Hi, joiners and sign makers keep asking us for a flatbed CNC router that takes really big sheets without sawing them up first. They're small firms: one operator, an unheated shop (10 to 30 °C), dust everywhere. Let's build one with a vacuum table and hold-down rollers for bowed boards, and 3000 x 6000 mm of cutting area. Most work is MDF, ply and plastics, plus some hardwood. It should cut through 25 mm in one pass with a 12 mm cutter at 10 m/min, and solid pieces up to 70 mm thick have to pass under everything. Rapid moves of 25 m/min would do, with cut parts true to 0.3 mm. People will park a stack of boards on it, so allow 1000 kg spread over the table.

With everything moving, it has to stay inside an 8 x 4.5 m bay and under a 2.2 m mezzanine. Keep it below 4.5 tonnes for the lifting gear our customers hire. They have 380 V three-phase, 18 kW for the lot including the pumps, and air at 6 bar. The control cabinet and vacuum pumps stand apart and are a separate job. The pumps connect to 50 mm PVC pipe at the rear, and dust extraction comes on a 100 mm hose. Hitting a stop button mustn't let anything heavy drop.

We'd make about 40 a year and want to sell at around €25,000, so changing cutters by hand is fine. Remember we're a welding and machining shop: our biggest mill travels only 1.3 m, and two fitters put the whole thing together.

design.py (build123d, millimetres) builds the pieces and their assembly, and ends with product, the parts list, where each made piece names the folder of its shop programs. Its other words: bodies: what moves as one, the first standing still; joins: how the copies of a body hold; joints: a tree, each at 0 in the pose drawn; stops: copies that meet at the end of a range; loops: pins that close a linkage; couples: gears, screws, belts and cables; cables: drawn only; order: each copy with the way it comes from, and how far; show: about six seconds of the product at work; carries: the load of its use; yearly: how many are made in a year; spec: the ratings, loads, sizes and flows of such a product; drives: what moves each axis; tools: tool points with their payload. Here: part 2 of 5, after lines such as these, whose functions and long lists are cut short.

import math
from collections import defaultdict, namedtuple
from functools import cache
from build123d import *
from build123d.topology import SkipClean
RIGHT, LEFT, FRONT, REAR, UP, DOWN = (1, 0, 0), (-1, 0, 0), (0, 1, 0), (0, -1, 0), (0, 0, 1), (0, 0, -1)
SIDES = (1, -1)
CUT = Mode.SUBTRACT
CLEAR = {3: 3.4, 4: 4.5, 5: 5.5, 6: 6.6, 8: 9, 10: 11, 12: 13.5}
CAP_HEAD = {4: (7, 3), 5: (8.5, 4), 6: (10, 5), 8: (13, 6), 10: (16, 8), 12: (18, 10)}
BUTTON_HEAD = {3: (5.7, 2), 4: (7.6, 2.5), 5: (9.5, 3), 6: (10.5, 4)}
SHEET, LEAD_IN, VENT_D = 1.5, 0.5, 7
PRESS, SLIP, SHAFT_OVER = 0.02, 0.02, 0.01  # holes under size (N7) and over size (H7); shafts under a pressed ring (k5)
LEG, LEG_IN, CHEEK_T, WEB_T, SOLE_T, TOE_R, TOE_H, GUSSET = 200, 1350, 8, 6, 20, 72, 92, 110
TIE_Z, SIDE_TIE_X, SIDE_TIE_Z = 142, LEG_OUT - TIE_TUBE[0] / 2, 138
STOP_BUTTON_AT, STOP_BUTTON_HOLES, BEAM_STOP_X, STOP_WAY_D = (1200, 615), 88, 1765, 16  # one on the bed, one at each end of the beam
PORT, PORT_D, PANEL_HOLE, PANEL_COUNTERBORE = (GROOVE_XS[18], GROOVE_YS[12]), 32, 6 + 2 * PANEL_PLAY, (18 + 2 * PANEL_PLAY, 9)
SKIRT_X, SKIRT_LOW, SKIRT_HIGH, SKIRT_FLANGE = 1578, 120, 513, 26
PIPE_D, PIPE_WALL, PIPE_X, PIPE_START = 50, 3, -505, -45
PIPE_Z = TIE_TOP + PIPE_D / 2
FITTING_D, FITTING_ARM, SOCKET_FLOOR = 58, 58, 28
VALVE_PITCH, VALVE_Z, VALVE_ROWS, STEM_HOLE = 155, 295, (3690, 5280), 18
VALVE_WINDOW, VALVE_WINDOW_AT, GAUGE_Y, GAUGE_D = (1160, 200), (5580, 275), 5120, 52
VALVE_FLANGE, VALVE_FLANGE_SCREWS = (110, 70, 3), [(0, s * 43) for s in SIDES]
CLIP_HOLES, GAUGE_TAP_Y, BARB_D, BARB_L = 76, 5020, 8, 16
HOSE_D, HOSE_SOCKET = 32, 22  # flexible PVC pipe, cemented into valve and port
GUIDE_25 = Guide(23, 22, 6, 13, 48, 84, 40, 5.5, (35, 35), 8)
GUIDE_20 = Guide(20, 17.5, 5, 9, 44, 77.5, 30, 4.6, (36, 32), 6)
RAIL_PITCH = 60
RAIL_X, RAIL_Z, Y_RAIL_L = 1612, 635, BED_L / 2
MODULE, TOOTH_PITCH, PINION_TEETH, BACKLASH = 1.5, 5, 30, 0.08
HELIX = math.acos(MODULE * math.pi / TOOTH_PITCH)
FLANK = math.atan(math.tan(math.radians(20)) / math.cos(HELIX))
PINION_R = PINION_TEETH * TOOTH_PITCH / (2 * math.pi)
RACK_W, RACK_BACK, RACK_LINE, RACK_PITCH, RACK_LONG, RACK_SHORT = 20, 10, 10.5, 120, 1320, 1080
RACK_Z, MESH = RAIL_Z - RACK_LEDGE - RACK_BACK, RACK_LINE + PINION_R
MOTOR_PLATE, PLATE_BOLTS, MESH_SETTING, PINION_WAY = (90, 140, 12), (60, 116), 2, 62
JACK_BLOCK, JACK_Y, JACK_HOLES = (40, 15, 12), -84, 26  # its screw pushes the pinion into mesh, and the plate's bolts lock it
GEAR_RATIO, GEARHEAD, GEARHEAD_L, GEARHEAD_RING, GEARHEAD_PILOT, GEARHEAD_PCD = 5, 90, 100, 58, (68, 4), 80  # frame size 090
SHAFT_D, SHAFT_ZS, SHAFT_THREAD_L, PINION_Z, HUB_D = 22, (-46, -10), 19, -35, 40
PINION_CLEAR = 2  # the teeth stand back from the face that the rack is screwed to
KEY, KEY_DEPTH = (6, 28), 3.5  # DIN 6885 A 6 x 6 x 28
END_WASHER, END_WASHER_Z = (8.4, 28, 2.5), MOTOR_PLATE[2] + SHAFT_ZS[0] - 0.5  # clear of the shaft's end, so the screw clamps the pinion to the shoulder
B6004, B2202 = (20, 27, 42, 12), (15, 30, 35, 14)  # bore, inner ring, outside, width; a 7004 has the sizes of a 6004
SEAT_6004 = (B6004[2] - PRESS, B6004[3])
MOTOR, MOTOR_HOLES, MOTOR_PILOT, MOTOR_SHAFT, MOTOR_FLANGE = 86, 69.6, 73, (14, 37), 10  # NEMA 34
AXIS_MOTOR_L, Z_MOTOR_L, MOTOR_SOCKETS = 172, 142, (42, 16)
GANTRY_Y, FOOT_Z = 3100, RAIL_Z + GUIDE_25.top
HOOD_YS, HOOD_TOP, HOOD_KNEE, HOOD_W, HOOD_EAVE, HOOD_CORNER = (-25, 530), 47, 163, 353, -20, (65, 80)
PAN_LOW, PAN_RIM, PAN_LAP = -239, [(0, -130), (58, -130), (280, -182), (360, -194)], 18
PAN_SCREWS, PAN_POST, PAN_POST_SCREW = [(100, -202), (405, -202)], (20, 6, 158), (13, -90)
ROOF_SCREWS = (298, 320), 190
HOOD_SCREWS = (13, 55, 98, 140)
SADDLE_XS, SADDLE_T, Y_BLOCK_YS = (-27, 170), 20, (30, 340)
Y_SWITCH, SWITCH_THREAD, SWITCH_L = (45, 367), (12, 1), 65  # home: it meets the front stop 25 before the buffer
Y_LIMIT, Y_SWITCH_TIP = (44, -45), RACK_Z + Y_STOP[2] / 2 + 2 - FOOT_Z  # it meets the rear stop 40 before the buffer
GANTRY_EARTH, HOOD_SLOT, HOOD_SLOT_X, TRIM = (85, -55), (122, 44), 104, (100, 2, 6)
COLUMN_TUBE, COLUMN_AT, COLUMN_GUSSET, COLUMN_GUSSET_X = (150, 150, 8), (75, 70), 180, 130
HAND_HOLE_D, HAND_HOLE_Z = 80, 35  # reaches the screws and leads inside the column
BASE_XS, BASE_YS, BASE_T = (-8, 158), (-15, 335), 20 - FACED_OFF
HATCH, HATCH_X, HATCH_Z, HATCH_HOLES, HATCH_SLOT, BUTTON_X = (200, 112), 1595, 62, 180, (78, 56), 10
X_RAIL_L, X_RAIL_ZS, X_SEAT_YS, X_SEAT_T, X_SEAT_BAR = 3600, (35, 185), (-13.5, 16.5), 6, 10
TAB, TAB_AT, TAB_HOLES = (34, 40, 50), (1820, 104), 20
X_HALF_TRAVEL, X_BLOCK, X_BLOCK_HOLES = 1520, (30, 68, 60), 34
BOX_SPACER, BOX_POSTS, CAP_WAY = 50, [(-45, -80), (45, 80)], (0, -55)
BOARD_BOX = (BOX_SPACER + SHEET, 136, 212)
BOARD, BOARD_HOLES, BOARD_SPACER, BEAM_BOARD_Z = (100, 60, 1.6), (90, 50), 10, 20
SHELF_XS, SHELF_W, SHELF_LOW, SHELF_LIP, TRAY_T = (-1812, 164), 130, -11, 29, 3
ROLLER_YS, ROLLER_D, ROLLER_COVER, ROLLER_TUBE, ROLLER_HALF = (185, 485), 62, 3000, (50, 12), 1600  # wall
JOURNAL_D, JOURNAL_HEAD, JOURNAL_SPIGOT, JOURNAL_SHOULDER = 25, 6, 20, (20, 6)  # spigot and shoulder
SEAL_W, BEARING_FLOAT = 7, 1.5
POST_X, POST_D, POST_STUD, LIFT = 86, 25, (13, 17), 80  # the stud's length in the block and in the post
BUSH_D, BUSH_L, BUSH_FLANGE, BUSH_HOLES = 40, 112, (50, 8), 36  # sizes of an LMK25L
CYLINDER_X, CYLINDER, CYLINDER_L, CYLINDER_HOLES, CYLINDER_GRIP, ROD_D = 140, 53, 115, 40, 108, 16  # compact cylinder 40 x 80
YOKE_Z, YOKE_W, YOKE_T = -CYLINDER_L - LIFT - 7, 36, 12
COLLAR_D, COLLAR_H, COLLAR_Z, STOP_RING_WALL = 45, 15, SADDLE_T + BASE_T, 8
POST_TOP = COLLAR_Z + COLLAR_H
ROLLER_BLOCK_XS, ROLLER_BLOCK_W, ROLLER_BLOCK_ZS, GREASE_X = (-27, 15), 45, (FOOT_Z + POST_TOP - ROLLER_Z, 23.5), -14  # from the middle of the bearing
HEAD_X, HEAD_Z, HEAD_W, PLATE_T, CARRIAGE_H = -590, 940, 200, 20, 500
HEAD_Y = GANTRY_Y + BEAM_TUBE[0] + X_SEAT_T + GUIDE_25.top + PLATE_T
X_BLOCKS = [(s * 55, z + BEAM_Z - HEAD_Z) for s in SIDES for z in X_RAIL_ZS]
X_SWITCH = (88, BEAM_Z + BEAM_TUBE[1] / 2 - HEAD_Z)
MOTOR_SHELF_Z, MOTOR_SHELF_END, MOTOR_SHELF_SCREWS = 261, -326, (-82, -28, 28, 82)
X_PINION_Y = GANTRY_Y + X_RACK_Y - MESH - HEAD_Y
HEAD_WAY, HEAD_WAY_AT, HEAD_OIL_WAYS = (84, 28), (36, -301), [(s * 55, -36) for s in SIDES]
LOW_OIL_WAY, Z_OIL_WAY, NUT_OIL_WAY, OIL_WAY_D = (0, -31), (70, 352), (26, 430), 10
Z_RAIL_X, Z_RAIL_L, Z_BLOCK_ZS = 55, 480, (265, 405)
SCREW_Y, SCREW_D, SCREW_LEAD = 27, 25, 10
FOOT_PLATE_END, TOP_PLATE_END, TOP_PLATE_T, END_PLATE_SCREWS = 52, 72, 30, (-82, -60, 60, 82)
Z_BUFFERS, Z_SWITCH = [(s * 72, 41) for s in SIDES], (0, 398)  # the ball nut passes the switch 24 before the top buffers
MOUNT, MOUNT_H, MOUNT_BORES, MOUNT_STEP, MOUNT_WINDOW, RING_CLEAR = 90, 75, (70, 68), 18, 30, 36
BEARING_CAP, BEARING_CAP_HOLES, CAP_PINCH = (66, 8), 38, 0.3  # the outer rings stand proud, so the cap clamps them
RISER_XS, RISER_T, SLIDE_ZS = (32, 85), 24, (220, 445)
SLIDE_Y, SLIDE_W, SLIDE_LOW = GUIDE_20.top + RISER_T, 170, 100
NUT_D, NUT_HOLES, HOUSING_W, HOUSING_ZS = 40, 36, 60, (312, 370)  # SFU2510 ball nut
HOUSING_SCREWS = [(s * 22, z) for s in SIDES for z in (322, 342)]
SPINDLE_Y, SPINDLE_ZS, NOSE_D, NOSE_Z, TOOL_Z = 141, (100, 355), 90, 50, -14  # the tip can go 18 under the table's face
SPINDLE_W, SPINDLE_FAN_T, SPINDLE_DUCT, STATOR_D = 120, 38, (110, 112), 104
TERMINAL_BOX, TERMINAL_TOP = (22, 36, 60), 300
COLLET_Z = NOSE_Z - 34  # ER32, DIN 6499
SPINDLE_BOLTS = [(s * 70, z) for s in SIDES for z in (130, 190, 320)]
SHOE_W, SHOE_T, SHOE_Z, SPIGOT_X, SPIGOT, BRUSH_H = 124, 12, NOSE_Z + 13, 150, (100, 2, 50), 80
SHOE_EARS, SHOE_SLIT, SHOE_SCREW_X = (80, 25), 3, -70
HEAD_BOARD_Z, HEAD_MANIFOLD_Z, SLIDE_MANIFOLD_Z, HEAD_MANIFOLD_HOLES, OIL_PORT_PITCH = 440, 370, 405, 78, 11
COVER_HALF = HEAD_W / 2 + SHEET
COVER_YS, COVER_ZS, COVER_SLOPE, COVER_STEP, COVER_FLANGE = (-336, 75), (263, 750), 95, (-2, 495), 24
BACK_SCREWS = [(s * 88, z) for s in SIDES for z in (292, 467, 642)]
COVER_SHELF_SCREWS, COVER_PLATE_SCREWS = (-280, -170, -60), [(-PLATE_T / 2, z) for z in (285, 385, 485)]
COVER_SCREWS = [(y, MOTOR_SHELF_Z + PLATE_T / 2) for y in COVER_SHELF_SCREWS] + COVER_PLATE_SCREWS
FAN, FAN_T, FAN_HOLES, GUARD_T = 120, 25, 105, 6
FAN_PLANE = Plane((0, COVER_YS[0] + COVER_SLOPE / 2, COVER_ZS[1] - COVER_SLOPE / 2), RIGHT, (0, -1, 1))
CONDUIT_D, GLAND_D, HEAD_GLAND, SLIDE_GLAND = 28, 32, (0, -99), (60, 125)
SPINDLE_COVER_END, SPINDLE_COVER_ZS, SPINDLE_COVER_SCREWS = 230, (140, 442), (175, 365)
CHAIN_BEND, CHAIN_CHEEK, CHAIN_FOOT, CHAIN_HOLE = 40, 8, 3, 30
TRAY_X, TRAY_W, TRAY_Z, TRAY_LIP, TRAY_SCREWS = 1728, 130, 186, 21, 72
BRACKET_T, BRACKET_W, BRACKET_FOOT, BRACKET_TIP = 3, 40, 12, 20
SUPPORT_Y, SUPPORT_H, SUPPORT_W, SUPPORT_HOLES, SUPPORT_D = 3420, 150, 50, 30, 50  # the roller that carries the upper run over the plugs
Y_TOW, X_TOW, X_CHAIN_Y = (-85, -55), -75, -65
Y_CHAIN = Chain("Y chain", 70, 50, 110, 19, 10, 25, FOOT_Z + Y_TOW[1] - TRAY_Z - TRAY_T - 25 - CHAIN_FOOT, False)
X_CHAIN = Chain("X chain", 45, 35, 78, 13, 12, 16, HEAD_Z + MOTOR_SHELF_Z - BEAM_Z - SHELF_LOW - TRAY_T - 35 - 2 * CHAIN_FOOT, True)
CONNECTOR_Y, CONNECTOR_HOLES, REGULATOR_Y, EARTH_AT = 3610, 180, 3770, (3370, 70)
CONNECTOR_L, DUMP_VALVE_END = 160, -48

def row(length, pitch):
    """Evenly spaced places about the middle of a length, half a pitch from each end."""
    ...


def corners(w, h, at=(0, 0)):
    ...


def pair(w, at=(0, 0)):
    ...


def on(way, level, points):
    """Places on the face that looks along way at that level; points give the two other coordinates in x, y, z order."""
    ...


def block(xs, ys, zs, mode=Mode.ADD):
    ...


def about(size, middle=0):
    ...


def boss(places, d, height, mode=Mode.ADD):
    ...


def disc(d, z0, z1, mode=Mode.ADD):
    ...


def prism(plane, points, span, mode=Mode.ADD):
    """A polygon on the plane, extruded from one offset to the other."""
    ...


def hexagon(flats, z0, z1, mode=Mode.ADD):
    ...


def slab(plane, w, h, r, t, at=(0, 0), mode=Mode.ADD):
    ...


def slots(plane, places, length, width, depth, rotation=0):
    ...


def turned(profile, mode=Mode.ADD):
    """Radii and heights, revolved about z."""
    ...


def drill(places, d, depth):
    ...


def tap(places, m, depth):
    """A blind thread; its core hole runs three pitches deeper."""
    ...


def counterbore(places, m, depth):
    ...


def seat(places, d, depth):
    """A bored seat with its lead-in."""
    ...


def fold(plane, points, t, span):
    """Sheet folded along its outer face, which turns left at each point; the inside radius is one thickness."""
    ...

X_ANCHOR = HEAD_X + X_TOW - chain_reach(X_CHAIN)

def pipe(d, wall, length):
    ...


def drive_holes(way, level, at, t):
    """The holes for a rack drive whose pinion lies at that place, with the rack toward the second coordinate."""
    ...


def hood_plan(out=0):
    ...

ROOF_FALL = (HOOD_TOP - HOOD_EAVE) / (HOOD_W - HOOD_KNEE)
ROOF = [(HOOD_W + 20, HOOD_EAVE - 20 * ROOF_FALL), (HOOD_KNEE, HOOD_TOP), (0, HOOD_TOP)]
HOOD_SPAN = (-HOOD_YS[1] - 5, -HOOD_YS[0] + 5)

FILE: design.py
def hood_wall(rear_screws):
    angle, rack = math.atan(ROOF_FALL), RACK_Z - FOOT_Z
    under_roof = [(ROOF[0][0], ROOF[0][1] - SHEET / math.cos(angle)), (HOOD_KNEE - SHEET * math.tan(angle / 2), HOOD_TOP - SHEET), (0, HOOD_TOP - SHEET)]
    with BuildPart() as p:
        fold(Plane.XY, hood_plan(), SHEET, (PAN_LOW, HOOD_TOP))
        prism(Plane.XZ, [(x, z - PAN_LAP) for x, z in PAN_RIM] + under_roof, HOOD_SPAN, Mode.INTERSECT)
        prism(Plane.XZ, [(0, rack - 15), (62, rack - 15), (62, rack + 21), (15, rack + 21), (15, rack + 38), (0, rack + 38)], HOOD_SPAN, CUT)  # passes rail, rack and stop
        drill(on(REAR, HOOD_YS[0], [(x, SADDLE_T / 2) for x in rear_screws]) + on(FRONT, HOOD_YS[1], [(x, SADDLE_T / 2) for x in HOOD_SCREWS[::3]]), CLEAR[5], SHEET)
        drill(on(REAR, HOOD_YS[0], [PAN_POST_SCREW]) + on(FRONT, HOOD_YS[1], [PAN_POST_SCREW]), CLEAR[5], SHEET)
        drill(on(RIGHT, HOOD_W, PAN_SCREWS), 5.4, SHEET)  # M4 clinch nuts
    return p.part


def make_hood_left():
    return hood_wall(HOOD_SCREWS[::3])


def make_hood_right():
    with BuildPart() as p:
        add(hood_wall(HOOD_SCREWS))
        slab(Plane.XZ.offset(-HOOD_YS[0]), *HOOD_SLOT, 6, -SHEET, (HOOD_SLOT_X, Y_TOW[1]), CUT)  # open slot: the hood slides off the leads
    return p.part


def hood_roof():
    x, (y0, y1) = COLUMN_AT[0] + COLUMN_TUBE[0] / 2 + 2, about(COLUMN_TUBE[1] + 4, COLUMN_AT[1])
    with BuildPart() as p:
        fold(Plane.XZ, ROOF, SHEET, HOOD_SPAN)
        prism(Plane.XY, hood_plan(), (PAN_LOW, HOOD_TOP + 1), Mode.INTERSECT)
        block((0, x), (y0, y1), (0, HOOD_TOP), CUT)
        block((0, COLUMN_GUSSET_X + CHEEK_T), (y1, y1 + COLUMN_GUSSET), (0, HOOD_TOP), CUT)
        block((0, POST_X + COLLAR_D / 2 + 3), about(COLLAR_D + 6, ROLLER_YS[1]), (0, HOOD_TOP), CUT)
    return p.part


ROOF_HOLES = [Plane((x, ROOF_SCREWS[1], HOOD_TOP - ROOF_FALL * (x - HOOD_KNEE)), z_dir=(ROOF_FALL, 0, 1)).location for x in ROOF_SCREWS[0]]


def make_hood_roof_right():
    with BuildPart() as p:
        add(hood_roof())
        drill(ROOF_HOLES, CLEAR[4], SHEET)
    return p.part


def make_hood_roof_left():
    return mirror(hood_roof(), Plane.YZ)


def make_pan_wall():
    plan = [(x + SHEET * (0 < x < HOOD_W), y) for x, y in hood_plan(SHEET)]
    with BuildPart() as p:
        fold(Plane.XY, plan, SHEET, (PAN_LOW + SHEET, 0))
        prism(Plane.XZ, [*PAN_RIM, (PAN_RIM[-1][0], 0), (0, 0)], HOOD_SPAN, CUT)
        drill(on(RIGHT, HOOD_W + SHEET, PAN_SCREWS), CLEAR[4], SHEET)
    return p.part


def make_pan_post():
    (w, t, h), z = PAN_POST, PAN_POST_SCREW[1]
    with BuildPart() as p:
        block(about(w), about(t), (PAN_LOW + SHEET, PAN_LOW + SHEET + h))
        drill(on(FRONT, t / 2, [(0, z)]), 5, t)
    return p.part


def make_pan_floor():
    with BuildPart() as p:
        prism(Plane.XY, hood_plan(SHEET), (PAN_LOW, PAN_LOW + SHEET))
    return p.part


TOW_Z = Y_TOW[1] + Y_CHAIN.height / 2 + CHAIN_FOOT


def make_tow_bracket():
    z, y = TOW_Z, HOOD_YS[0]
    with BuildPart() as p:
        fold(Plane.YZ, [(Y_TOW[0] + CHAIN_HOLE - 12, z), (y, z), (y, SADDLE_T + 2)], BRACKET_T, (Y_LIMIT[0] - 14, HOOD_KNEE))
        drill(on(DOWN, z, [Y_LIMIT]), SWITCH_THREAD[0] + 0.2, BRACKET_T)
        drill(on(FRONT, y, [(x, SADDLE_T / 2) for x in HOOD_SCREWS[1:]]), CLEAR[5], BRACKET_T)
        drill(on(DOWN, z, pair(Y_CHAIN.width / 2, (TRAY_X - RAIL_X, Y_TOW[0] + CHAIN_HOLE))), CLEAR[5], BRACKET_T)
    return p.part


def make_chain_shelf():
    top, lip = HATCH_Z + HATCH[1] / 2 - 6, SHELF_LOW + SHELF_LIP
    tabs = [(x, (top + SHELF_LOW) / 2) for x in (-HATCH_X, 0)]
    with BuildPart() as p:
        fold(Plane.YZ, [(-SHELF_W, lip), (-SHELF_W, SHELF_LOW), (0, SHELF_LOW), (0, top)], TRAY_T, SHELF_XS)
        with BuildSketch(Plane.XZ):
            with Locations((SHELF_XS[0], lip)):
                Rectangle(SHELF_XS[1] - SHELF_XS[0], HATCH[1], align=Align.MIN)
            with Locations(tabs):
                RectangleRounded(HATCH[0], top - SHELF_LOW, 14, mode=CUT)
        extrude(amount=TRAY_T, mode=CUT)
        slots(Plane.XZ, [(0, HATCH_Z)], *HATCH_SLOT, TRAY_T)
        drill(on(FRONT, 0, [q for x, _ in tabs for q in pair(HATCH_HOLES, (x, HATCH_Z))]), CLEAR[5], TRAY_T)
        drill(on(DOWN, SHELF_LOW, [(round(X_ANCHOR + CHAIN_HOLE, 1), X_CHAIN_Y + s * X_CHAIN.width / 4) for s in SIDES]), CLEAR[5], TRAY_T)
    return p.part


def make_button_plate():
    with BuildPart() as p:
        slab(Plane.XZ, *HATCH, 14, TRAY_T)
        drill(on(FRONT, 0, pair(HATCH_HOLES)), CLEAR[5], TRAY_T)
        drill(on(FRONT, 0, [(BUTTON_X, 0)]), 22.5, TRAY_T)  # IEC 60947 22 mm button
    return p.part


def make_board_box():
    deep, w, h = BOARD_BOX
    with BuildPart() as p:
        fold(Plane.XY, [(0, -w / 2), (deep, -w / 2), (deep, w / 2), (0, w / 2)], SHEET, about(h - 5 * SHEET))
        fold(Plane.XZ, [(0, -h / 2), (deep, -h / 2), (deep, h / 2), (0, h / 2)], SHEET, about(w - 5 * SHEET))
        drill(on(RIGHT, deep, BOX_POSTS), CLEAR[5], SHEET)
    return p.part


def make_end_tab():
    with BuildPart() as p:
        block(about(TAB[0]), about(TAB[1]), (0, TAB[2]))
        counterbore(on(UP, TAB[2], [(0, s * TAB_HOLES / 2) for s in SIDES]), 6, TAB[2])
    return p.part


X_BUFFER_Y = X_SEAT_T + GUIDE_25.top + PLATE_T / 2


def make_buffer_block():
    w, deep, h = X_BLOCK
    with BuildPart() as p:
        block(about(w), (0, deep), about(h))
        counterbore(on(FRONT, deep, [(0, s * X_BLOCK_HOLES / 2) for s in SIDES]), 8, deep)
        drill(on(RIGHT, w / 2, [(X_BUFFER_Y, 0)]), 8, w)
    return p.part


# ---------------------------------------------------------------- rack drive

GEARHEAD_SCREWS = corners(*[GEARHEAD_PCD / math.sqrt(2)] * 2)


def make_motor_plate():
    w, length, t = MOTOR_PLATE
    with BuildPart() as p:
        block(about(w), about(length), (0, t))
        seat(on(UP, t, [(0, 0)]), GEARHEAD_PILOT[0], GEARHEAD_PILOT[1] + 0.3)
        drill(on(UP, t, [(0, 0)]), HUB_D + 4, t)
        counterbore(on(DOWN, 0, GEARHEAD_SCREWS), 6, t)
        slots(Plane.XY, corners(*PLATE_BOLTS), CLEAR[8] + 2 * MESH_SETTING, CLEAR[8], t, 90)
    return p.part


def make_jack_block():
    w, deep, h = JACK_BLOCK
    with BuildPart() as p:
        block(about(w), about(deep), (0, h))
        drill(on(UP, h, pair(JACK_HOLES)), CLEAR[5], h)
        drill(on(FRONT, deep / 2, [(0, h / 2)]), 6, deep)
    return p.part


# ---------------------------------------------------------------- rollers

def stepped(steps):
    """The outline of a shaft from its diameters and where each begins, with a lead-in on each outer corner."""
    profile = []
    for (before, _), (d, z) in zip([(0, 0), *steps], steps):
        a, b = before / 2, d / 2
        c = min(LEAD_IN, abs(b - a) - 0.2)
        profile += [(a, z), (b - c, z), (b, z + c)] if b > a else [(a, z - c), (a - c, z), (b, z)]
    return profile


def make_roller_tube():
    return pipe(*ROLLER_TUBE, 2 * (ROLLER_HALF - JOURNAL_HEAD))


def make_roller_cover():
    return pipe(ROLLER_D, (ROLLER_D - ROLLER_TUBE[0]) / 2, ROLLER_COVER)


BEARING_X = RAIL_X + POST_X
BEARING_FACE = BEARING_X - ROLLER_HALF - B2202[3] / 2
JOURNAL_STEPS = [(ROLLER_TUBE[0] - 2 * ROLLER_TUBE[1] - 0.4, -JOURNAL_HEAD - JOURNAL_SPIGOT), (ROLLER_TUBE[0], -JOURNAL_HEAD), (JOURNAL_D, 0),
                 (JOURNAL_SHOULDER[0], BEARING_FACE - JOURNAL_SHOULDER[1]), (B2202[0] + SHAFT_OVER, BEARING_FACE), (0, BEARING_FACE + B2202[3])]
SEAT_2202 = (B2202[2] + SLIP, B2202[3] / 2 + BEARING_FLOAT - ROLLER_BLOCK_XS[0])


def make_roller_journal():
    with BuildPart() as p:
        turned(stepped(JOURNAL_STEPS))
    return p.part


def make_roller_block():
    mouth = on(LEFT, ROLLER_BLOCK_XS[0], [(0, 0)])
    with BuildPart() as p:
        block(ROLLER_BLOCK_XS, about(ROLLER_BLOCK_W), ROLLER_BLOCK_ZS)
        seat(mouth, *SEAT_2202)
        drill(mouth, 29, SEAT_2202[1] + 2)
        tap(on(DOWN, ROLLER_BLOCK_ZS[0], [(0, 0)]), 10, POST_STUD[0] + 2.5)
        drill(on(UP, ROLLER_BLOCK_ZS[1], [(GREASE_X, 0)]), 6, ROLLER_BLOCK_ZS[1])
    return p.part


POST_L = POST_TOP - YOKE_Z


def make_guide_post():
    with BuildPart() as p:
        turned(stepped([(POST_D, 0), (0, POST_L)]))
        tap(on(UP, POST_L, [(0, 0)]) + on(DOWN, 0, [(0, 0)]), 10, POST_STUD[1] + 2.5)
    return p.part


def make_lift_yoke():
    reach = CYLINDER_X - POST_X
    with BuildPart() as p:
        with BuildSketch():
            SlotCenterPoint((reach / 2, 0), (0, 0), YOKE_W)
        extrude(amount=-YOKE_T)
        drill(on(UP, 0, [(0, 0)]), CLEAR[10], YOKE_T)
        drill(on(UP, 0, [(reach, 0)]), CLEAR[8], YOKE_T)
    return p.part


def make_stop_ring():
    return pipe(COLLAR_D, STOP_RING_WALL, BASE_T)


# ---------------------------------------------------------------- head

X_BLOCK_SCREWS = [q for at in X_BLOCKS for q in corners(*GUIDE_25.holes, at)]
Z_RAIL_SCREWS = [(s * Z_RAIL_X, CARRIAGE_H / 2 + z) for s in SIDES for z in row(Z_RAIL_L, RAIL_PITCH)]
Z_BLOCK_SCREWS = [q for s in SIDES for z in Z_BLOCK_ZS for q in corners(*GUIDE_20.holes[::-1], (s * Z_RAIL_X, z))]
SHELF_SCREWS = [(x, MOTOR_SHELF_Z + PLATE_T / 2) for x in MOTOR_SHELF_SCREWS]
END_SCREWS = [(x, -PLATE_T / 2) for x in END_PLATE_SCREWS]
HEAD_SWITCHES = [*pair(2 * X_SWITCH[0], (0, X_SWITCH[1])), Z_SWITCH]
BEARING_CAP_SCREWS = corners(BEARING_CAP_HOLES, BEARING_CAP_HOLES, (0, SCREW_Y))
X_TOW_SCREWS = [(X_TOW + CHAIN_HOLE, GANTRY_Y + X_CHAIN_Y - HEAD_Y + s * X_CHAIN.width / 4) for s in SIDES]


def make_carriage_plate():
    with BuildPart() as p:
        block(about(HEAD_W), (-PLATE_T, 0), (0, CARRIAGE_H))
        counterbore(on(FRONT, 0, X_BLOCK_SCREWS), 6, PLATE_T)
        counterbore(on(FRONT, 0, SHELF_SCREWS), 8, PLATE_T)
        drill(on(FRONT, 0, Z_RAIL_SCREWS + pair(HEAD_MANIFOLD_HOLES, (0, HEAD_MANIFOLD_Z))), 5, PLATE_T)
        drill(on(FRONT, 0, HEAD_SWITCHES), SWITCH_THREAD[0], PLATE_T)
        drill(on(FRONT, 0, pair(2 * X_SWITCH[0], (0, HEAD_MANIFOLD_Z))), 13, PLATE_T)  # switch leads and oil tubes
        tap(on(REAR, -PLATE_T, corners(*BOARD_HOLES, (0, HEAD_BOARD_Z))), 3, 8)
        tap(on(DOWN, 0, END_SCREWS) + on(UP, CARRIAGE_H, END_SCREWS), 8, 17)
        tap(on(RIGHT, HEAD_W / 2, COVER_PLATE_SCREWS) + on(LEFT, -HEAD_W / 2, COVER_PLATE_SCREWS), 4, 10)
    return p.part


def make_motor_shelf():
    sides = [(y, PLATE_T / 2) for y in COVER_SHELF_SCREWS]
    with BuildPart() as p:
        block(about(HEAD_W), (MOTOR_SHELF_END, -PLATE_T), (0, PLATE_T))
        slots(Plane.XY, [HEAD_WAY_AT], *HEAD_WAY, PLATE_T)
        drive_holes(UP, PLATE_T, (0, X_PINION_Y), PLATE_T)
        drill(on(UP, PLATE_T, X_TOW_SCREWS), 5, PLATE_T)
        drill(on(UP, PLATE_T, [LOW_OIL_WAY]), OIL_WAY_D, PLATE_T)
        drill(on(UP, PLATE_T, HEAD_OIL_WAYS), CLEAR[6], PLATE_T)
        tap(on(FRONT, -PLATE_T, [(x, PLATE_T / 2) for x in MOTOR_SHELF_SCREWS]), 8, 22)
        tap(on(RIGHT, HEAD_W / 2, sides) + on(LEFT, -HEAD_W / 2, sides), 4, 10)
    return p.part


def make_foot_plate():
    with BuildPart() as p:
        block(about(HEAD_W), (-PLATE_T, FOOT_PLATE_END), (-PLATE_T, 0))
        seat(on(UP, 0, [(0, SCREW_Y)]), *SEAT_6004)
        drill(on(UP, 0, [(0, SCREW_Y)]), RING_CLEAR, PLATE_T)
        drill(on(UP, 0, Z_BUFFERS), 6, PLATE_T)
        counterbore(on(DOWN, -PLATE_T, END_SCREWS), 8, PLATE_T)
    return p.part


def make_top_plate():
    t = TOP_PLATE_T
    with BuildPart() as p:
        block(about(HEAD_W), (-PLATE_T, TOP_PLATE_END), (0, t))
        seat(on(UP, t, [(0, SCREW_Y)]), B6004[2] + SLIP, 2 * B6004[3] - CAP_PINCH)
        drill(on(UP, t, [(0, SCREW_Y)]), RING_CLEAR, t)
        drill(on(UP, t, Z_BUFFERS + corners(MOTOR_HOLES, MOTOR_HOLES, (0, SCREW_Y))), 6, t)
        tap(on(UP, t, BEARING_CAP_SCREWS), 5, 10)
        counterbore(on(UP, t, END_SCREWS), 8, t)
    return p.part


def make_bearing_cap():
    d, t = BEARING_CAP
    with BuildPart() as p:
        disc(d, 0, t)
        block(about(d - 4), about(d - 4), (0, t), Mode.INTERSECT)
        drill(on(UP, t, [(0, 0)]), RING_CLEAR, t)
        drill(on(UP, t, corners(BEARING_CAP_HOLES, BEARING_CAP_HOLES)), CLEAR[5], t)
    return p.part


def make_motor_mount():
    with BuildPart() as p:
        block(about(MOUNT), about(MOUNT), (0, MOUNT_H))
        seat(on(UP, MOUNT_H, [(0, 0)]), MOTOR_PILOT, 2.5)
        drill(on(UP, MOUNT_H, [(0, 0)]), MOUNT_BORES[0], MOUNT_H - MOUNT_STEP)
        drill(on(DOWN, 0, [(0, 0)]), MOUNT_BORES[1], MOUNT_STEP)
        drill(on(UP, MOUNT_H, corners(MOTOR_HOLES, MOTOR_HOLES)), CLEAR[6], MOUNT_H)
        drill(on(FRONT, MOUNT / 2, [(0, MOUNT_H / 2 + 6)]), MOUNT_WINDOW, MOUNT / 2)  # reaches the coupling's screws
    return p.part


def make_slide_riser():
    middle = sum(Z_BLOCK_ZS) / 2
    with BuildPart() as p:
        block([x - Z_RAIL_X for x in RISER_XS], about(RISER_T), [z - middle for z in SLIDE_ZS])
        drill(on(FRONT, RISER_T / 2, [(x - Z_RAIL_X, z - middle) for x, z in Z_BLOCK_SCREWS if x > 0]), CLEAR[5], RISER_T)
        drill(on(FRONT, RISER_T / 2, [(Z_OIL_WAY[0] - Z_RAIL_X, Z_OIL_WAY[1] - middle)]), OIL_WAY_D, RISER_T)
    return p.part


def make_slide_plate():
    sides = [(PLATE_T / 2, z) for z in SPINDLE_COVER_SCREWS]
    with BuildPart() as p:
        block(about(SLIDE_W), (0, PLATE_T), (SLIDE_LOW, SLIDE_ZS[1]))
        counterbore(on(FRONT, PLATE_T, Z_BLOCK_SCREWS), 5, PLATE_T)
        counterbore(on(FRONT, PLATE_T, HOUSING_SCREWS), 6, PLATE_T)
        drill(on(FRONT, PLATE_T, SPINDLE_BOLTS), 8, PLATE_T)
        drill(on(FRONT, PLATE_T, pair(HEAD_MANIFOLD_HOLES, (0, SLIDE_MANIFOLD_Z))), 5, PLATE_T)
        drill(on(FRONT, PLATE_T, pair(2 * Z_OIL_WAY[0], (0, Z_OIL_WAY[1]))), OIL_WAY_D, PLATE_T)
        drill(on(FRONT, PLATE_T, [NUT_OIL_WAY]), CLEAR[5], PLATE_T)
        tap(on(RIGHT, SLIDE_W / 2, sides) + on(LEFT, -SLIDE_W / 2, sides), 4, 10)
    return p.part


def make_nut_housing():
    h, face = HOUSING_ZS[1] - HOUSING_ZS[0], SLIDE_Y - SCREW_Y
    with BuildPart() as p:
        block(about(HOUSING_W), (2 - SCREW_Y, face), (-h, 0))
        seat(on(UP, 0, [(0, 0)]), NUT_D, h)
        tap(on(UP, 0, corners(NUT_HOLES, NUT_HOLES)), 6, 15)
        tap(on(FRONT, face, [(x, z - HOUSING_ZS[1]) for x, z in HOUSING_SCREWS]), 6, 14)
    return p.part


SHOE_SCREWS = [(SHOE_SCREW_X, SHOE_T / 2)]


def shoe_blank():
    with BuildPart() as p:
        with BuildSketch():
            SlotCenterPoint((SPIGOT_X / 2, 0), (0, 0), SHOE_W)
        extrude(amount=SHOE_T)
        slab(Plane.XY, 2 * SHOE_EARS[0], SHOE_EARS[1], 2, SHOE_T)
        drill(on(UP, SHOE_T, [(0, 0)]), NOSE_D + 0.4, SHOE_T)
        drill(on(UP, SHOE_T, [(SPIGOT_X, 0)]), SPIGOT[0] + 0.4, SHOE_T)
    return p.part


def make_dust_shoe():
    blank, (reach, across) = shoe_blank(), SHOE_EARS
    with BuildPart() as p:
        add(blank)
        block((-reach, 0), about(SHOE_SLIT), (0, SHOE_T), CUT)  # a screw across this slit clamps the spindle's nose
        drill(on(FRONT, across / 2, SHOE_SCREWS), CLEAR[6], across / 2)
        drill(on(REAR, -across / 2, SHOE_SCREWS), 6, across / 2)
    return p.part


def make_dust_spigot():
    return pipe(*SPIGOT)

def make_head_side_right():
    (y0, y1), (z0, z1), x = COVER_YS, COVER_ZS, COVER_HALF
    knee, bend = z1 - COVER_SLOPE, y0 + 4 * SHEET
    outline = [(y0, z0), (COVER_STEP[0], z0), COVER_STEP, (y1, COVER_STEP[1]), (y1, z1), (y0 + COVER_SLOPE, z1), (bend, knee + 4 * SHEET), (bend, knee - 2), (y0, knee - 2)]
    with BuildPart() as p:
        fold(Plane.XY, [(x - COVER_FLANGE, y0 + SHEET), (x, y0 + SHEET), (x, y1)], SHEET, COVER_ZS)
        prism(Plane.YZ, outline, (0, x), Mode.INTERSECT)
        drill(on(RIGHT, x, COVER_SCREWS), CLEAR[4], SHEET)
        drill(on(REAR, y0 + SHEET, [q for q in BACK_SCREWS if q[0] > 0]), 5.4, SHEET)  # M4 clinch nuts
    return p.part


def make_head_side_left():
    return mirror(make_head_side_right(), Plane.YZ)


FAN_SCREWS = [FAN_PLANE.location * Pos(*q) for q in corners(FAN_HOLES, FAN_HOLES)]


def make_head_top():
    (y0, y1), z1 = COVER_YS, COVER_ZS[1]
    with BuildPart() as p:
        fold(Plane.YZ, [(y1, COVER_STEP[1]), (y1, z1), (y0 + COVER_SLOPE, z1), (y0, z1 - COVER_SLOPE)], SHEET, about(HEAD_W))
        drill(FAN_PLANE.location, FAN - 10, SHEET)
        drill(FAN_SCREWS, CLEAR[4], SHEET)
        drill(on(UP, z1, [HEAD_GLAND]), GLAND_D + 0.5, SHEET)
    return p.part


def make_head_back():
    z0, z1 = COVER_ZS[0], COVER_ZS[1] - COVER_SLOPE - SHEET
    with BuildPart() as p:
        slab(Plane.XZ, 2 * COVER_HALF, z1 - z0, 2, -SHEET, (0, (z0 + z1) / 2))
        drill(on(REAR, 0, BACK_SCREWS), CLEAR[4], SHEET)
    return p.part


def make_spindle_cover():
    x, y0, y1, (z0, z1) = SLIDE_W / 2 + SHEET, SLIDE_Y + 2, SPINDLE_COVER_END, SPINDLE_COVER_ZS
    sides = [(SLIDE_Y + PLATE_T / 2, z) for z in SPINDLE_COVER_SCREWS]
    with BuildPart() as p:
        fold(Plane.XY, [(x, y0), (x, y1), (-x, y1), (-x, y0)], SHEET, (z0, z1 - SHEET))
        drill(on(RIGHT, x, sides) + on(LEFT, -x, sides), CLEAR[4], SHEET)
    return p.part


def make_spindle_cap():
    with BuildPart() as p:
        block(about(SLIDE_W + 2 * SHEET), (SLIDE_Y + PLATE_T + 1, SPINDLE_COVER_END), (-SHEET, 0))
        fillet(p.edges().filter_by(Axis.Z), 2 * SHEET)
        drill(on(UP, 0, [SLIDE_GLAND]), GLAND_D + 0.5, SHEET)
        with BuildSketch():  # air for the spindle's fan
            with Locations((-20, SPINDLE_Y + 10)), GridLocations(14, 0, 8, 1):
                SlotOverall(110, 8, rotation=90)
        extrude(amount=-SHEET, mode=CUT)
    return p.part


def make_junction_board():
    with BuildPart() as p:
        block(about(BOARD[0]), about(BOARD[1]), (0, BOARD[2]))
        drill(on(UP, BOARD[2], corners(*BOARD_HOLES)), 3.2, BOARD[2])
    return p.part


# Sockets on the board: trunk, four switch inputs, two switched outputs, one steady output
SOCKETS = {"trunk": (-22, 20), "in 1": (-30, -20), "in 2": (-10, -20), "in 3": (10, -20), "in 4": (30, -20), "out 1": (2, 20), "out 2": (18, 20), "steady": (32, 20)}
# Each output's JST XH socket has a pole count of its own, with plus and ground on the outer poles; the brake's is the widest
OUTPUT_POLES = {"out 1": 4, "out 2": 5, "steady": 2}


# ---------------------------------------------------------------- bought parts

def make_cap_screw(m, length):
    head, key = CAP_HEAD[m]
    with BuildPart() as p:
        turned([(0, -length), (m / 2, -length), (m / 2, 0), (head / 2, 0), (head / 2, m), (0, m)])
        hexagon(key, 0.45 * m, m, CUT)
    return p.part


def make_panel_screw():
    screw = make_cap_screw(6, 25)
    with BuildPart() as p:
        with Locations((0, 0, 1.6)):
            add(screw)
        disc(18, 0, 1.6)  # captive sealing washer, its rubber face drawn with the steel
    return p.part


def make_button_screw(m, length):
    head, key = BUTTON_HEAD[m]
    with BuildPart() as p:
        turned([(0, -length), (m / 2, -length), (m / 2, 0), (head / 2, 0), (head / 2, 0.08 * m), (0.45 * head, 0.22 * m), (0.22 * head, 0.55 * m), (0, 0.55 * m)])
        hexagon(key, 0.2 * m, m, CUT)
    return p.part


def make_set_screw(m, length):
    with BuildPart() as p:
        turned([(0, -length), (m / 2 - 0.6, -length), (m / 2, 0.6 - length), (m / 2, 0), (0, 0)])
        hexagon(m / 2, -0.45 * m, 0, CUT)
    return p.part


def make_ring(bore, outside, width):
    return pipe(outside, (outside - bore) / 2, width)


def make_inner_ring(bearing):
    return make_ring(bearing[0], bearing[1], bearing[3])


def make_outer_ring(bearing):
    bore, inner, outside, width = bearing
    with BuildPart() as p:
        disc(outside, 0, width)
        disc(inner + 0.06, 0, width, CUT)
        drill(on(UP, width, [(0, 0)]) + on(DOWN, 0, [(0, 0)]), outside - inner + bore, 0.3)
    return p.part


def make_aligning_ring(outer):
    """The outer ring with its spherical raceway, or the inner ring with its balls drawn as one"""
    bore, raceway, outside, width = B2202
    with BuildPart() as p:
        disc(outside, 0, width)
        with Locations((0, 0, width / 2)):
            Sphere(raceway / 2 + 0.05 * outer, mode=CUT if outer else Mode.INTERSECT)
        disc(bore, 0, width, CUT)
    return p.part


def make_dowel(d, length):
    with BuildPart() as p:
        disc(d, 0, length)
        chamfer(p.edges().filter_by(GeomType.CIRCLE), 0.6)
    return p.part


def make_nut(m, flats, height):
    with BuildPart() as p:
        hexagon(flats, 0, height)
        Hole(m / 2)
    return p.part


def make_stop_nut(m, flats, height, overall):
    with BuildPart() as p:
        hexagon(flats, 0, height)
        disc(flats - 0.5, height, overall)  # nylon insert
        Hole(m / 2)
    return p.part


def make_grease_cup():
    with BuildPart() as p:
        turned([(0, -6), (3, -6), (3, 0), (4, 0), (4, 9), (8, 9), (8, 24), (6, 26), (0, 26)])
        hexagon(10, 0, 4)
    return p.part


def make_shaft_seal():
    lip, rim = JOURNAL_D / 2 - 0.3, B2202[2] / 2 + 0.1
    with BuildPart() as p:
        turned([(lip + 1, 0), (rim, 0), (rim, SEAL_W), (rim - 1.2, SEAL_W), (rim - 1.2, 1.5), (lip + 2.2, 1.5), (lip + 2.2, SEAL_W - 1), (lip + 1, SEAL_W - 1), (lip, SEAL_W - 2)])
    return p.part


def make_grommet(hole):
    r = hole / 2
    with BuildPart() as p:
        turned([(r - 1.5, -8), (r - 0.4, -8), (r + 0.4, -6), (r + 0.4, 0), (r + 2.5, 0), (r + 2.5, 2), (r, 2), (r - 1.5, 0.5)])
    return p.part


def make_blanking_plug():
    r = HAND_HOLE_D / 2
    with BuildPart() as p:
        turned([(r - 2.5, -8), (r - 0.4, -8), (r + 0.4, -6), (r + 0.4, 0), (r + 3, 0), (r + 3, 2), (0, 2), (0, 0), (r - 2.5, 0)])
    return p.part


def make_edge_trim():
    length, wall, grip = TRIM
    with BuildPart() as p:
        block(about(length), (-wall, SHEET + wall), (-grip, wall))
        fillet(p.edges().filter_by(Axis.X).group_by(Axis.Z)[-1], wall)
        block(about(length), (0, SHEET), (-grip, 0), CUT)
    return p.part


def make_earth_lug():
    with BuildPart() as p:
        disc(12, 0, 1)
        block((0, 14), about(7), (0, 1))
        boss(on(RIGHT, 12, [(0, 3.8)]), 7.5, 12)
        Hole(3.2)
    return p.part


def make_clinch_nut():
    with BuildPart() as p:
        turned([(2, -0.9), (2.7, -0.9), (2.7, 0), (3.95, 0), (3.95, 2), (2, 2)])
    return p.part


def make_spacer(m, flats, length):
    with BuildPart() as p:
        hexagon(flats, 0, length)
        disc(m, -6, 0)
        disc(m, length - 2.2 * m, length, CUT)
    return p.part


def make_key():
    with BuildPart() as p:
        with BuildSketch(Plane.YZ):
            SlotOverall(KEY[1], KEY[0], rotation=90)
        extrude(amount=KEY[0])
    return p.part


def make_buffer(d, height, stud):
    with BuildPart() as p:
        disc(d, 0, height)
        fillet(p.edges().sort_by(Axis.Z)[-1], d / 10)
        disc(stud, -10, 0)
    return p.part


def rail_outline(guide, play=0):
    w, h = guide.width / 2 + play, guide.height
    half = [(w, 0), (w, 0.3 * h + play), (w - 3, 0.3 * h + 3 + play), (w - 3, 0.8 * h - 3 - play), (w, 0.8 * h - play), (w, h - 2 + play), (w - 2, h + play)]
    return half + [(-y, z) for y, z in half[::-1]]


def make_rail(guide, length):
    holes = on(UP, guide.height, [(x, 0) for x in row(length, RAIL_PITCH)])
    with BuildPart() as p:
        prism(Plane.YZ, rail_outline(guide), about(length))
        drill(holes, guide.screw + 1, guide.height)
        drill(holes, CAP_HEAD[guide.screw][0] + 1, guide.height - guide.grip)
    return p.part


def make_guide_block(guide):
    with BuildPart() as p:
        block(about(0.69 * guide.block_l), about(guide.block_w), (guide.gap, guide.top))
        block(about(guide.block_l), about(guide.block_w - 1), (guide.gap, guide.top - 1))  # end caps with wipers
        prism(Plane.YZ, rail_outline(guide, 0.03), about(guide.block_l), CUT)
        drill(on(UP, guide.top, corners(*guide.holes)), guide.screw, guide.tapped)
    return p.part


def make_rack(length):
    root, tip, lean = 1.25 * MODULE, MODULE, math.tan(FLANK)
    gap = [(-TOOTH_PITCH / 4 - tip * lean, -tip), (-TOOTH_PITCH / 4 + root * lean, root), (TOOTH_PITCH / 4 - root * lean, root), (TOOTH_PITCH / 4 + tip * lean, -tip)]
    teeth = [(x + dx, dz - RACK_LINE) for x in row(length + 5 * TOOTH_PITCH, TOOTH_PITCH) for dx, dz in gap]
    skew, holes = Vector(math.tan(HELIX), 1, 0) * RACK_W, on(FRONT, RACK_W / 2, [(x, 0) for x in row(length, RACK_PITCH)])
    outline = Wire.make_polygon([Vector(x, 0, z) - skew / 2 for x, z in [*teeth, (teeth[-1][0], -RACK_W), (teeth[0][0], -RACK_W)]])
    with SkipClean(), BuildPart() as p:
        block(about(length), about(RACK_W), (-RACK_LINE - tip - 1, RACK_BACK))
        counterbore(holes, 6, RACK_W)
        extrude(Face(outline), skew.length, dir=skew, clean=False, mode=CUT)
    return p.part


KEY_TOP = SHAFT_D / 2 - KEY_DEPTH + KEY[0]
KEY_Z, PINION_HUB = sum(SHAFT_ZS) / 2, MOTOR_PLATE[2] + SHAFT_ZS[1]


def make_pinion():
    def flank(r):
        roll = math.acos(min(PINION_R * math.cos(FLANK) / r, 1))
        return math.degrees((TOOTH_PITCH / 2 - BACKLASH) / (2 * PINION_R) + math.tan(FLANK) - FLANK - math.tan(roll) + roll)

    twist, low = math.degrees(RACK_W * math.tan(HELIX) / PINION_R), PINION_Z - RACK_W / 2 + PINION_CLEAR
    start = twist * (low - PINION_Z) / RACK_W
    radii = (PINION_R - 1.25 * MODULE, PINION_R, PINION_R + MODULE)
    flanks = [[Vector(r, 0).rotate(Axis.Z, k * 360 / PINION_TEETH + start - s * flank(r)) for r in radii[::s]] for k in range(PINION_TEETH) for s in SIDES]
    with BuildSketch(Plane.XY.offset(low)) as outline:
        with BuildLine():
            for this, following in zip(flanks, flanks[1:] + flanks[:1]):
                ThreePointArc(*this)
                Line(this[-1], following[0])
        make_face()
    with BuildPart() as p:
        add(Solid.extrude_linear_with_rotation(outline.sketch.face(), (0, 0, low), (0, 0, RACK_W), twist))
        disc(HUB_D, low + RACK_W, PINION_HUB)
        disc(SHAFT_D + SLIP, low, PINION_HUB, CUT)
        disc(END_WASHER[1] + 2, low, END_WASHER_Z, CUT)
        block((0, KEY_TOP + 0.3), about(KEY[0] + SLIP), (low, PINION_HUB), CUT)
    return p.part


def carrier_profile(play=0):
    (end, shoulder), r = SHAFT_ZS, SHAFT_D / 2
    return [(0, end), (r - LEAD_IN, end), (r, end + LEAD_IN), (r, shoulder), (15 + play, shoulder), (15 + play, 30 - play), (30 + play, 30 - play), (30 + play, 50 + play), (0, 50 + play)]


def sun_profile(play=0):
    top = GEARHEAD_L - 6 + play
    return [(0, 50.2 - 10 * play), (8 + play, 50.2 - 10 * play), (8 + play, GEARHEAD_RING - play), (17 + play, GEARHEAD_RING - play), (17 + play, top), (0, top)]


def make_gearhead():
    back = on(UP, GEARHEAD_L, [(0, 0)])
    with BuildPart() as p:
        disc(GEARHEAD_PILOT[0] - 0.04, -GEARHEAD_PILOT[1], 0)
        disc(GEARHEAD - 1, 0, GEARHEAD_RING)
        slab(Plane.XY.offset(GEARHEAD_RING), GEARHEAD, GEARHEAD, 5, GEARHEAD_L - GEARHEAD_RING)
        turned(carrier_profile(0.04), CUT)
        turned(sun_profile(0.04), CUT)
        seat(back, MOTOR_PILOT, 2.5)
        drill(back, MOTOR_SHAFT[0] + 2, 10)
        drill(on(REAR, -GEARHEAD / 2, [(10, GEARHEAD_L - 14)]), 8, GEARHEAD / 2)  # reaches the hub's clamp screw
        drill(on(DOWN, 0, GEARHEAD_SCREWS) + on(UP, GEARHEAD_L, corners(MOTOR_HOLES, MOTOR_HOLES)), 6, 13)
    return p.part


def make_gearhead_shaft():
    with BuildPart() as p:
        turned(carrier_profile())
        slots(Plane.YZ.offset(SHAFT_D / 2 - KEY_DEPTH), [(0, KEY_Z)], KEY[1], KEY[0], KEY[0], 90)
        drill(on(DOWN, SHAFT_ZS[0], [(0, 0)]), 8, SHAFT_THREAD_L)
    return p.part


def make_gearhead_hub():
    with BuildPart() as p:
        turned(sun_profile())
        drill(on(UP, GEARHEAD_L, [(0, 0)]), MOTOR_SHAFT[0], MOTOR_SHAFT[1] + 1)
    return p.part


def rotor_profile(length, play=0):
    r = MOTOR_SHAFT[0] / 2 + play
    return [(0, -MOTOR_SHAFT[1]), (r, -MOTOR_SHAFT[1]), (r, 16 - play), (26 + 6 * play, 16 - play), (26 + 6 * play, length - 60 + play),
            (r, length - 60 + play), (r, length - 8 + play), (0, length - 8 + play)]


def make_motor(length):
    with BuildPart() as p:
        slab(Plane.XY, MOTOR, MOTOR, 5, length)
        slab(Plane.XY.offset(MOTOR_FLANGE), 30, 30, 6, length, corners(MOTOR, MOTOR), CUT)
        disc(MOTOR_PILOT - 0.04, -1.6, 0)
        boss(on(REAR, -MOTOR / 2, [(0, length - z) for z in MOTOR_SOCKETS]), 18, 12)  # keyed power and encoder sockets
        drill(on(DOWN, 0, corners(MOTOR_HOLES, MOTOR_HOLES)), 6.5, MOTOR_FLANGE)
        turned(rotor_profile(length, 0.04), CUT)
    return p.part


def make_rotor(length):
    r = MOTOR_SHAFT[0] / 2
    with BuildPart() as p:
        turned(rotor_profile(length))
        block((r - 1, r), about(2 * r), (-MOTOR_SHAFT[1], -7), CUT)
    return p.part


MOUNT_Z = CARRIAGE_H + TOP_PLATE_T
BEARING_PAIR_Z = MOUNT_Z + CAP_PINCH - 2 * B6004[3]


def make_ball_screw():
    with BuildPart() as p:
        turned(stepped([(B6004[0], -16), (SCREW_D, 1), (B6004[0], BEARING_PAIR_Z), (MOTOR_SHAFT[0], MOUNT_Z + 13), (0, MOUNT_Z + 36)]))
    return p.part


def make_ball_nut():
    with BuildPart() as p:
        disc(62, 0, 12)
        block(about(62), about(48), (0, 12), Mode.INTERSECT)
        disc(NUT_D - 0.03, -73, 0)
        disc(SCREW_D + 0.08, -73, 12, CUT)
        drill(on(UP, 12, corners(NUT_HOLES, NUT_HOLES)), CLEAR[6], 12)
    return p.part


def make_lock_nut():
    with BuildPart() as p:
        turned([(10, 0), (13, 0), (16, 1.5), (16, 6), (13.5, 6), (13.5, 9.6), (10, 9.6)])
        with PolarLocations(16, 4):
            Box(4, 4, 12, mode=CUT)
    return p.part


def make_coupling():
    r = MOTOR_SHAFT[0] / 2
    with BuildPart() as p:
        turned([(r, 0), (17, 0), (17, 14), (15, 14), (15, 26), (17, 26), (17, 40), (r, 40)])
    return p.part


def spindle_shaft(play=0):
    return [(0, COLLET_Z + 10), (20 + play, COLLET_Z + 10), (20 + play, 140 - play), (32 + 6 * play, 140 - play), (32 + 6 * play, 300 + play),
            (15 + play, 300 + play), (15 + play, 325 + play), (0, 325 + play)]


SPINDLE_FAN_SCREWS = corners(FAN_HOLES, FAN_HOLES)


def make_spindle():
    back, (z0, z1) = SLIDE_Y + PLATE_T - SPINDLE_Y, SPINDLE_ZS
    with BuildPart() as p:
        slab(Plane.XY.offset(z0), SPINDLE_W, -2 * back, 14, z1 - z0)
        with Locations([(x, -back, (z0 + z1) / 2) for x in row(84, 12)]):  # cooling fins
            Box(5, 12, z1 - z0 - 40, mode=CUT)
        block(about(160), (back, back + 12), (z0, z1 - 10))
        block((SPINDLE_W / 2, SPINDLE_W / 2 + TERMINAL_BOX[0]), about(TERMINAL_BOX[1], SLIDE_GLAND[1] - SPINDLE_Y), (TERMINAL_TOP - TERMINAL_BOX[2], TERMINAL_TOP))
        for stator, depth in ((False, 22), (True, z1 - z0)):  # a plenum under the fan, and four ducts round the stator that open beside the nose
            with BuildSketch(Plane.XY.offset(z1)):
                Rectangle(*SPINDLE_DUCT)
                with Locations(SPINDLE_FAN_SCREWS):
                    Circle(6, mode=CUT)
                if stator:
                    Circle(STATOR_D / 2, mode=CUT)
                    for turn in (0, 90):
                        Rectangle(SPINDLE_W, 20, rotation=turn, mode=CUT)
            extrude(amount=-depth, mode=CUT)
        drill(on(UP, z1, SPINDLE_FAN_SCREWS), 4, 13)
        disc(NOSE_D, NOSE_Z, z0)
        drill(on(REAR, back, SPINDLE_BOLTS), CLEAR[8], 12)
        turned(spindle_shaft(0.04), CUT)
    return p.part


def make_spindle_shaft():
    with BuildPart() as p:
        turned(spindle_shaft())
        turned([(0, COLLET_Z), *COLLET_CONE[1:], (COLLET_CONE[2][0], COLLET_Z + 50), (0, COLLET_Z + 50)], CUT)
    return p.part


COLLET_CONE = [(13, COLLET_Z), (16.5, COLLET_Z + 6), (16.5 - 34 * math.tan(math.radians(8)), COLLET_Z + 40)]


def make_collet():
    with BuildPart() as p:
        turned([(6, COLLET_Z), *COLLET_CONE, (6, COLLET_CONE[2][1])])
        for z, start in ((COLLET_Z, 0), (COLLET_CONE[2][1], 45)):
            with Locations((0, 0, z)), PolarLocations(11, 4, start):
                Box(14, 0.8, 66, mode=CUT)
    return p.part


def make_collet_nut():
    with BuildPart() as p:
        turned([*COLLET_CONE[1::-1], (21, COLLET_Z), (25, COLLET_Z + 4), (25, COLLET_Z + 23), (20, COLLET_Z + 23), (20, COLLET_Z + 6)])
        with Locations((0, 0, COLLET_Z)), PolarLocations(25, 6):
            Box(6, 6, 28, mode=CUT)
    return p.part


def make_cutter():
    with BuildPart() as p:
        disc(12, 0, 75)
        for s in SIDES:
            prism(Plane.XY, [(s * 1.5, 0), (s * 7, s), (s * 7, s * 7), (s * 0.5, s * 7)], (0, 30), CUT)
    return p.part


def make_brush():
    with BuildPart() as p:
        with BuildSketch():
            SlotCenterPoint((SPIGOT_X / 2, 0), (0, 0), SHOE_W - 2)
            SlotCenterPoint((SPIGOT_X / 2, 0), (0, 0), SHOE_W - 12, mode=CUT)
        extrude(amount=-BRUSH_H)
    return p.part


CYLINDER_PORTS = (-12, 10 - CYLINDER_L)


def piston(play=0, stroke=0):
    r, low = ROD_D / 2 + play, 10 - CYLINDER_L
    return [(0, YOKE_Z), (r, YOKE_Z), (r, low), (19.96 + play, low), (19.96 + play, low + 10 + stroke), (0, low + 10 + stroke)]


def make_cylinder():
    holes = on(DOWN, -CYLINDER_L, corners(CYLINDER_HOLES, CYLINDER_HOLES))
    with BuildPart() as p:
        slab(Plane.XY, CYLINDER, CYLINDER, 5, -CYLINDER_L)
        boss(on(RIGHT, CYLINDER / 2, [(0, z) for z in CYLINDER_PORTS]), 12, 14)  # push-in fittings with throttles
        turned(piston(0.04, LIFT), CUT)
        drill(holes, CLEAR[5], CYLINDER_L)
        drill(holes, 9, CYLINDER_L - CYLINDER_GRIP)
    return p.part


def make_piston_rod():
    with BuildPart() as p:
        turned(piston())
        drill(on(DOWN, YOKE_Z, [(0, 0)]), 8, 15)
        with Locations([(0, s * ROD_D / 2, YOKE_Z) for s in SIDES]):  # spanner flats
            Box(ROD_D, 2, 12, mode=CUT)
    return p.part


def make_guide_bush():
    side, t = BUSH_FLANGE
    with BuildPart() as p:
        slab(Plane.XY, side, side, 6, -t)
        disc(BUSH_D, -BUSH_L, -t)
        seat(on(DOWN, -BUSH_L, [(0, 0)]), POST_D + 0.06, BUSH_L)
        drill(on(UP, 0, corners(BUSH_HOLES, BUSH_HOLES)), CLEAR[5], t)
    return p.part


def make_stop_collar():
    screw = [((COLLAR_D + POST_D) / 4, COLLAR_H / 2)]
    with BuildPart() as p:  # its clamp screw is drawn with it
        disc(COLLAR_D, 0, COLLAR_H)
        disc(POST_D, 0, COLLAR_H, CUT)
        block(about(1.6), (0, COLLAR_D), (0, COLLAR_H), CUT)
        drill(on(LEFT, -COLLAR_D / 2, screw), 10.5, COLLAR_D / 2 - 8)
        boss(on(RIGHT, -8, screw), 6, 16)
        boss(on(LEFT, -8, screw), 9.5, 6)
    return p.part


def make_support_axle():
    with BuildPart() as p:
        disc(12, *about(TRAY_W))
        disc(20, *about(TRAY_W - 24))
        drill(on(UP, TRAY_W / 2, [(0, 0)]) + on(DOWN, -TRAY_W / 2, [(0, 0)]), 6, 12)
    return p.part


def make_support_roller():
    with BuildPart() as p:
        disc(SUPPORT_D, *about(TRAY_W - 6))
        chamfer(p.edges().filter_by(GeomType.CIRCLE), 2)
        disc(12.08, *about(TRAY_W), CUT)
        disc(20.08, *about(TRAY_W - 23.9), CUT)
    return p.part


def make_switch():
    with BuildPart() as p:
        turned([(0, 0), (5.2, 0), (5.2, 4), (6, 4), (6, SWITCH_L), (0, SWITCH_L)])
    return p.part


def fitting(ways):
    with BuildPart() as p:
        for d, reach, mode in ((FITTING_D, FITTING_ARM, Mode.ADD), (PIPE_D - 2 * PIPE_WALL, FITTING_ARM, CUT)):
            boss(Plane((0, 0, -reach if DOWN in ways else -d / 2 - 1)).location, d, reach + (reach if DOWN in ways else d / 2 + 1), mode)
            boss(Plane.YZ.location, d - 1, reach, mode)
        drill([Plane(Vector(way) * FITTING_ARM, z_dir=way).location for way in ways], PIPE_D + 0.1, FITTING_ARM - SOCKET_FLOOR)
    return p.part


def make_tee():
    return fitting((UP, DOWN, RIGHT))


def make_elbow():
    return fitting((UP, RIGHT))


def make_pipe_clip():
    r = PIPE_D / 2
    with BuildPart() as p:
        block(about(CLIP_HOLES + 20), about(20), (0, 2))
        for out, mode in ((2, Mode.ADD), (0, CUT)):
            block(about(PIPE_D + 2 * out), about(20), (0, r), mode)
            boss(on(FRONT, -10, [(0, r)]), PIPE_D + 2 * out, 20, mode)
        split(bisect_by=Plane.XY)
        drill(on(UP, 2, pair(CLIP_HOLES)), CLEAR[5], 2)
    return p.part


VALVE_TAIL, STEM_END, PORT_TAIL = 72, SKIRT_X - SIDE_TIE_X + 14, 45


def make_valve_body():
    low = PIPE_Z + SOCKET_FLOOR - VALVE_Z
    with BuildPart() as p:
        turned([(0, low), (25, low), (25, -29), (34, -29), (34, 30), (20, 38), (20, VALVE_TAIL), (0, VALVE_TAIL)])
        boss(on(LEFT, 0, [(0, 0)]), 24, 60)
        disc(25, low, VALVE_TAIL, CUT)
        drill(on(UP, VALVE_TAIL, [(0, 0)]), HOSE_D + 0.2, HOSE_SOCKET)
        boss(on(LEFT, 18.04, [(0, 0)]), 40.08, 36.08, CUT)
        boss(on(LEFT, 0, [(0, 0)]), 10.08, 60, CUT)
    return p.part


def make_valve_plug():
    with BuildPart() as p:
        boss(on(LEFT, 18, [(0, 0)]), 40, 36)
        boss(on(LEFT, 0, [(0, 0)]), 10, STEM_END - 10)
        block((-STEM_END, 0), about(7), about(7))
        disc(25, -25, 25, CUT)
    return p.part


def make_valve_flange():
    high, wide, t = VALVE_FLANGE
    with BuildPart() as p:
        with BuildSketch():
            SlotOverall(high, wide, rotation=90)
            Circle(STEM_HOLE / 2, mode=CUT)
        extrude(amount=t)
        drill(on(UP, t, VALVE_FLANGE_SCREWS), CLEAR[4], t)
    return p.part


def make_valve_lever():
    with BuildPart() as p:
        prism(Plane.XZ, [(-8, 0), (-14, 0), (-14, -20), (-30, -36), (-30, -100), (-23, -100), (-23, -38), (-8, -23)], about(18))
        boss(on(LEFT, 0, [(0, 0)]), 26, 15)
        block((-10, 0), about(6.92), about(6.92), CUT)
    return p.part


def make_port_socket():
    with BuildPart() as p:
        turned([(12.5, -PORT_TAIL), (20, -PORT_TAIL), (20, 0), (PORT_D / 2 - 0.05, 0), (PORT_D / 2 - 0.05, 17), (12.5, 17)])
        drill(on(DOWN, -PORT_TAIL, [(0, 0)]), HOSE_D + 0.2, HOSE_SOCKET)
    return p.part


def make_gauge_barb():
    r = BARB_D / 2 - 0.05
    with BuildPart() as p:
        turned([(1.2, -5), (r, -5), (r, 0), (6, 0), (6, 4), (2.1, 4), (2.1, BARB_L - 4), (2.6, BARB_L - 4), (2, BARB_L), (1.2, BARB_L)])
    return p.part


def make_gauge():
    with BuildPart() as p:
        turned([(0, -40), (5, -40), (5, -26), (GAUGE_D / 2, -26), (GAUGE_D / 2, 0), (34, 0), (33, 6), (29, 6), (29, 4), (0, 4)])
    return p.part


def make_push_button():
    with BuildPart() as p:
        turned([(0, -36), (11, -36), (11, 0), (19, 0), (19, 8), (15, 8), (15, 14), (10, 17), (0, 18)])
    return p.part


def footed(w, h, holes):
    """A bought unit's mounting plate, 4 thick, for two M5 screws."""
    slab(Plane.XY, w, h, 3, 4)
    drill(on(UP, 4, pair(holes)), CLEAR[5], 4)


def make_stop_box():
    with BuildPart() as p:
        footed(102, 30, STOP_BUTTON_HOLES)
        slab(Plane.XY, 70, 70, 8, 45)
    return p.part


def make_stop_button():
    with BuildPart() as p:
        turned([(0, 45), (12, 45), (12, 58), (20, 58), (20, 65), (12, 70), (0, 71)])
    return p.part


def make_connector():
    with BuildPart() as p:  # two size 24B bulkhead housings: flange 140 x 43, screws on 130 x 32, room 112 x 35 for the insert
        footed(CONNECTOR_HOLES + 16, 60, CONNECTOR_HOLES)
        slab(Plane.XY, CONNECTOR_L, 112, 8, 62)
        for y in about(56):
            slab(Plane.XY.offset(62), 140, 43, 4, 4, (0, y))
            slab(Plane.XY.offset(62), 120, 43, 5, 27, (0, y))
            slab(Plane.XY.offset(80), 112, 35, 2, 9, (0, y), CUT)
            boss(on(UP, 66, corners(130, 32, (0, y))), 7, 3)
    return p.part


def make_regulator():
    with BuildPart() as p:
        footed(88, 44, TRAY_SCREWS)
        block(about(44), (18, 22), (0, 90))
        block(about(44), about(44), (60, 96))
        turned([(0, 10), (10, 10), (17, 20), (17, 96), (14, 96), (14, 124), (0, 124)])
        boss(on(FRONT, 22, [(0, 78)]), 30, 16)
        block(about(40), (DUMP_VALVE_END, -22), (60, 120))  # dump valve and its solenoid
    return p.part
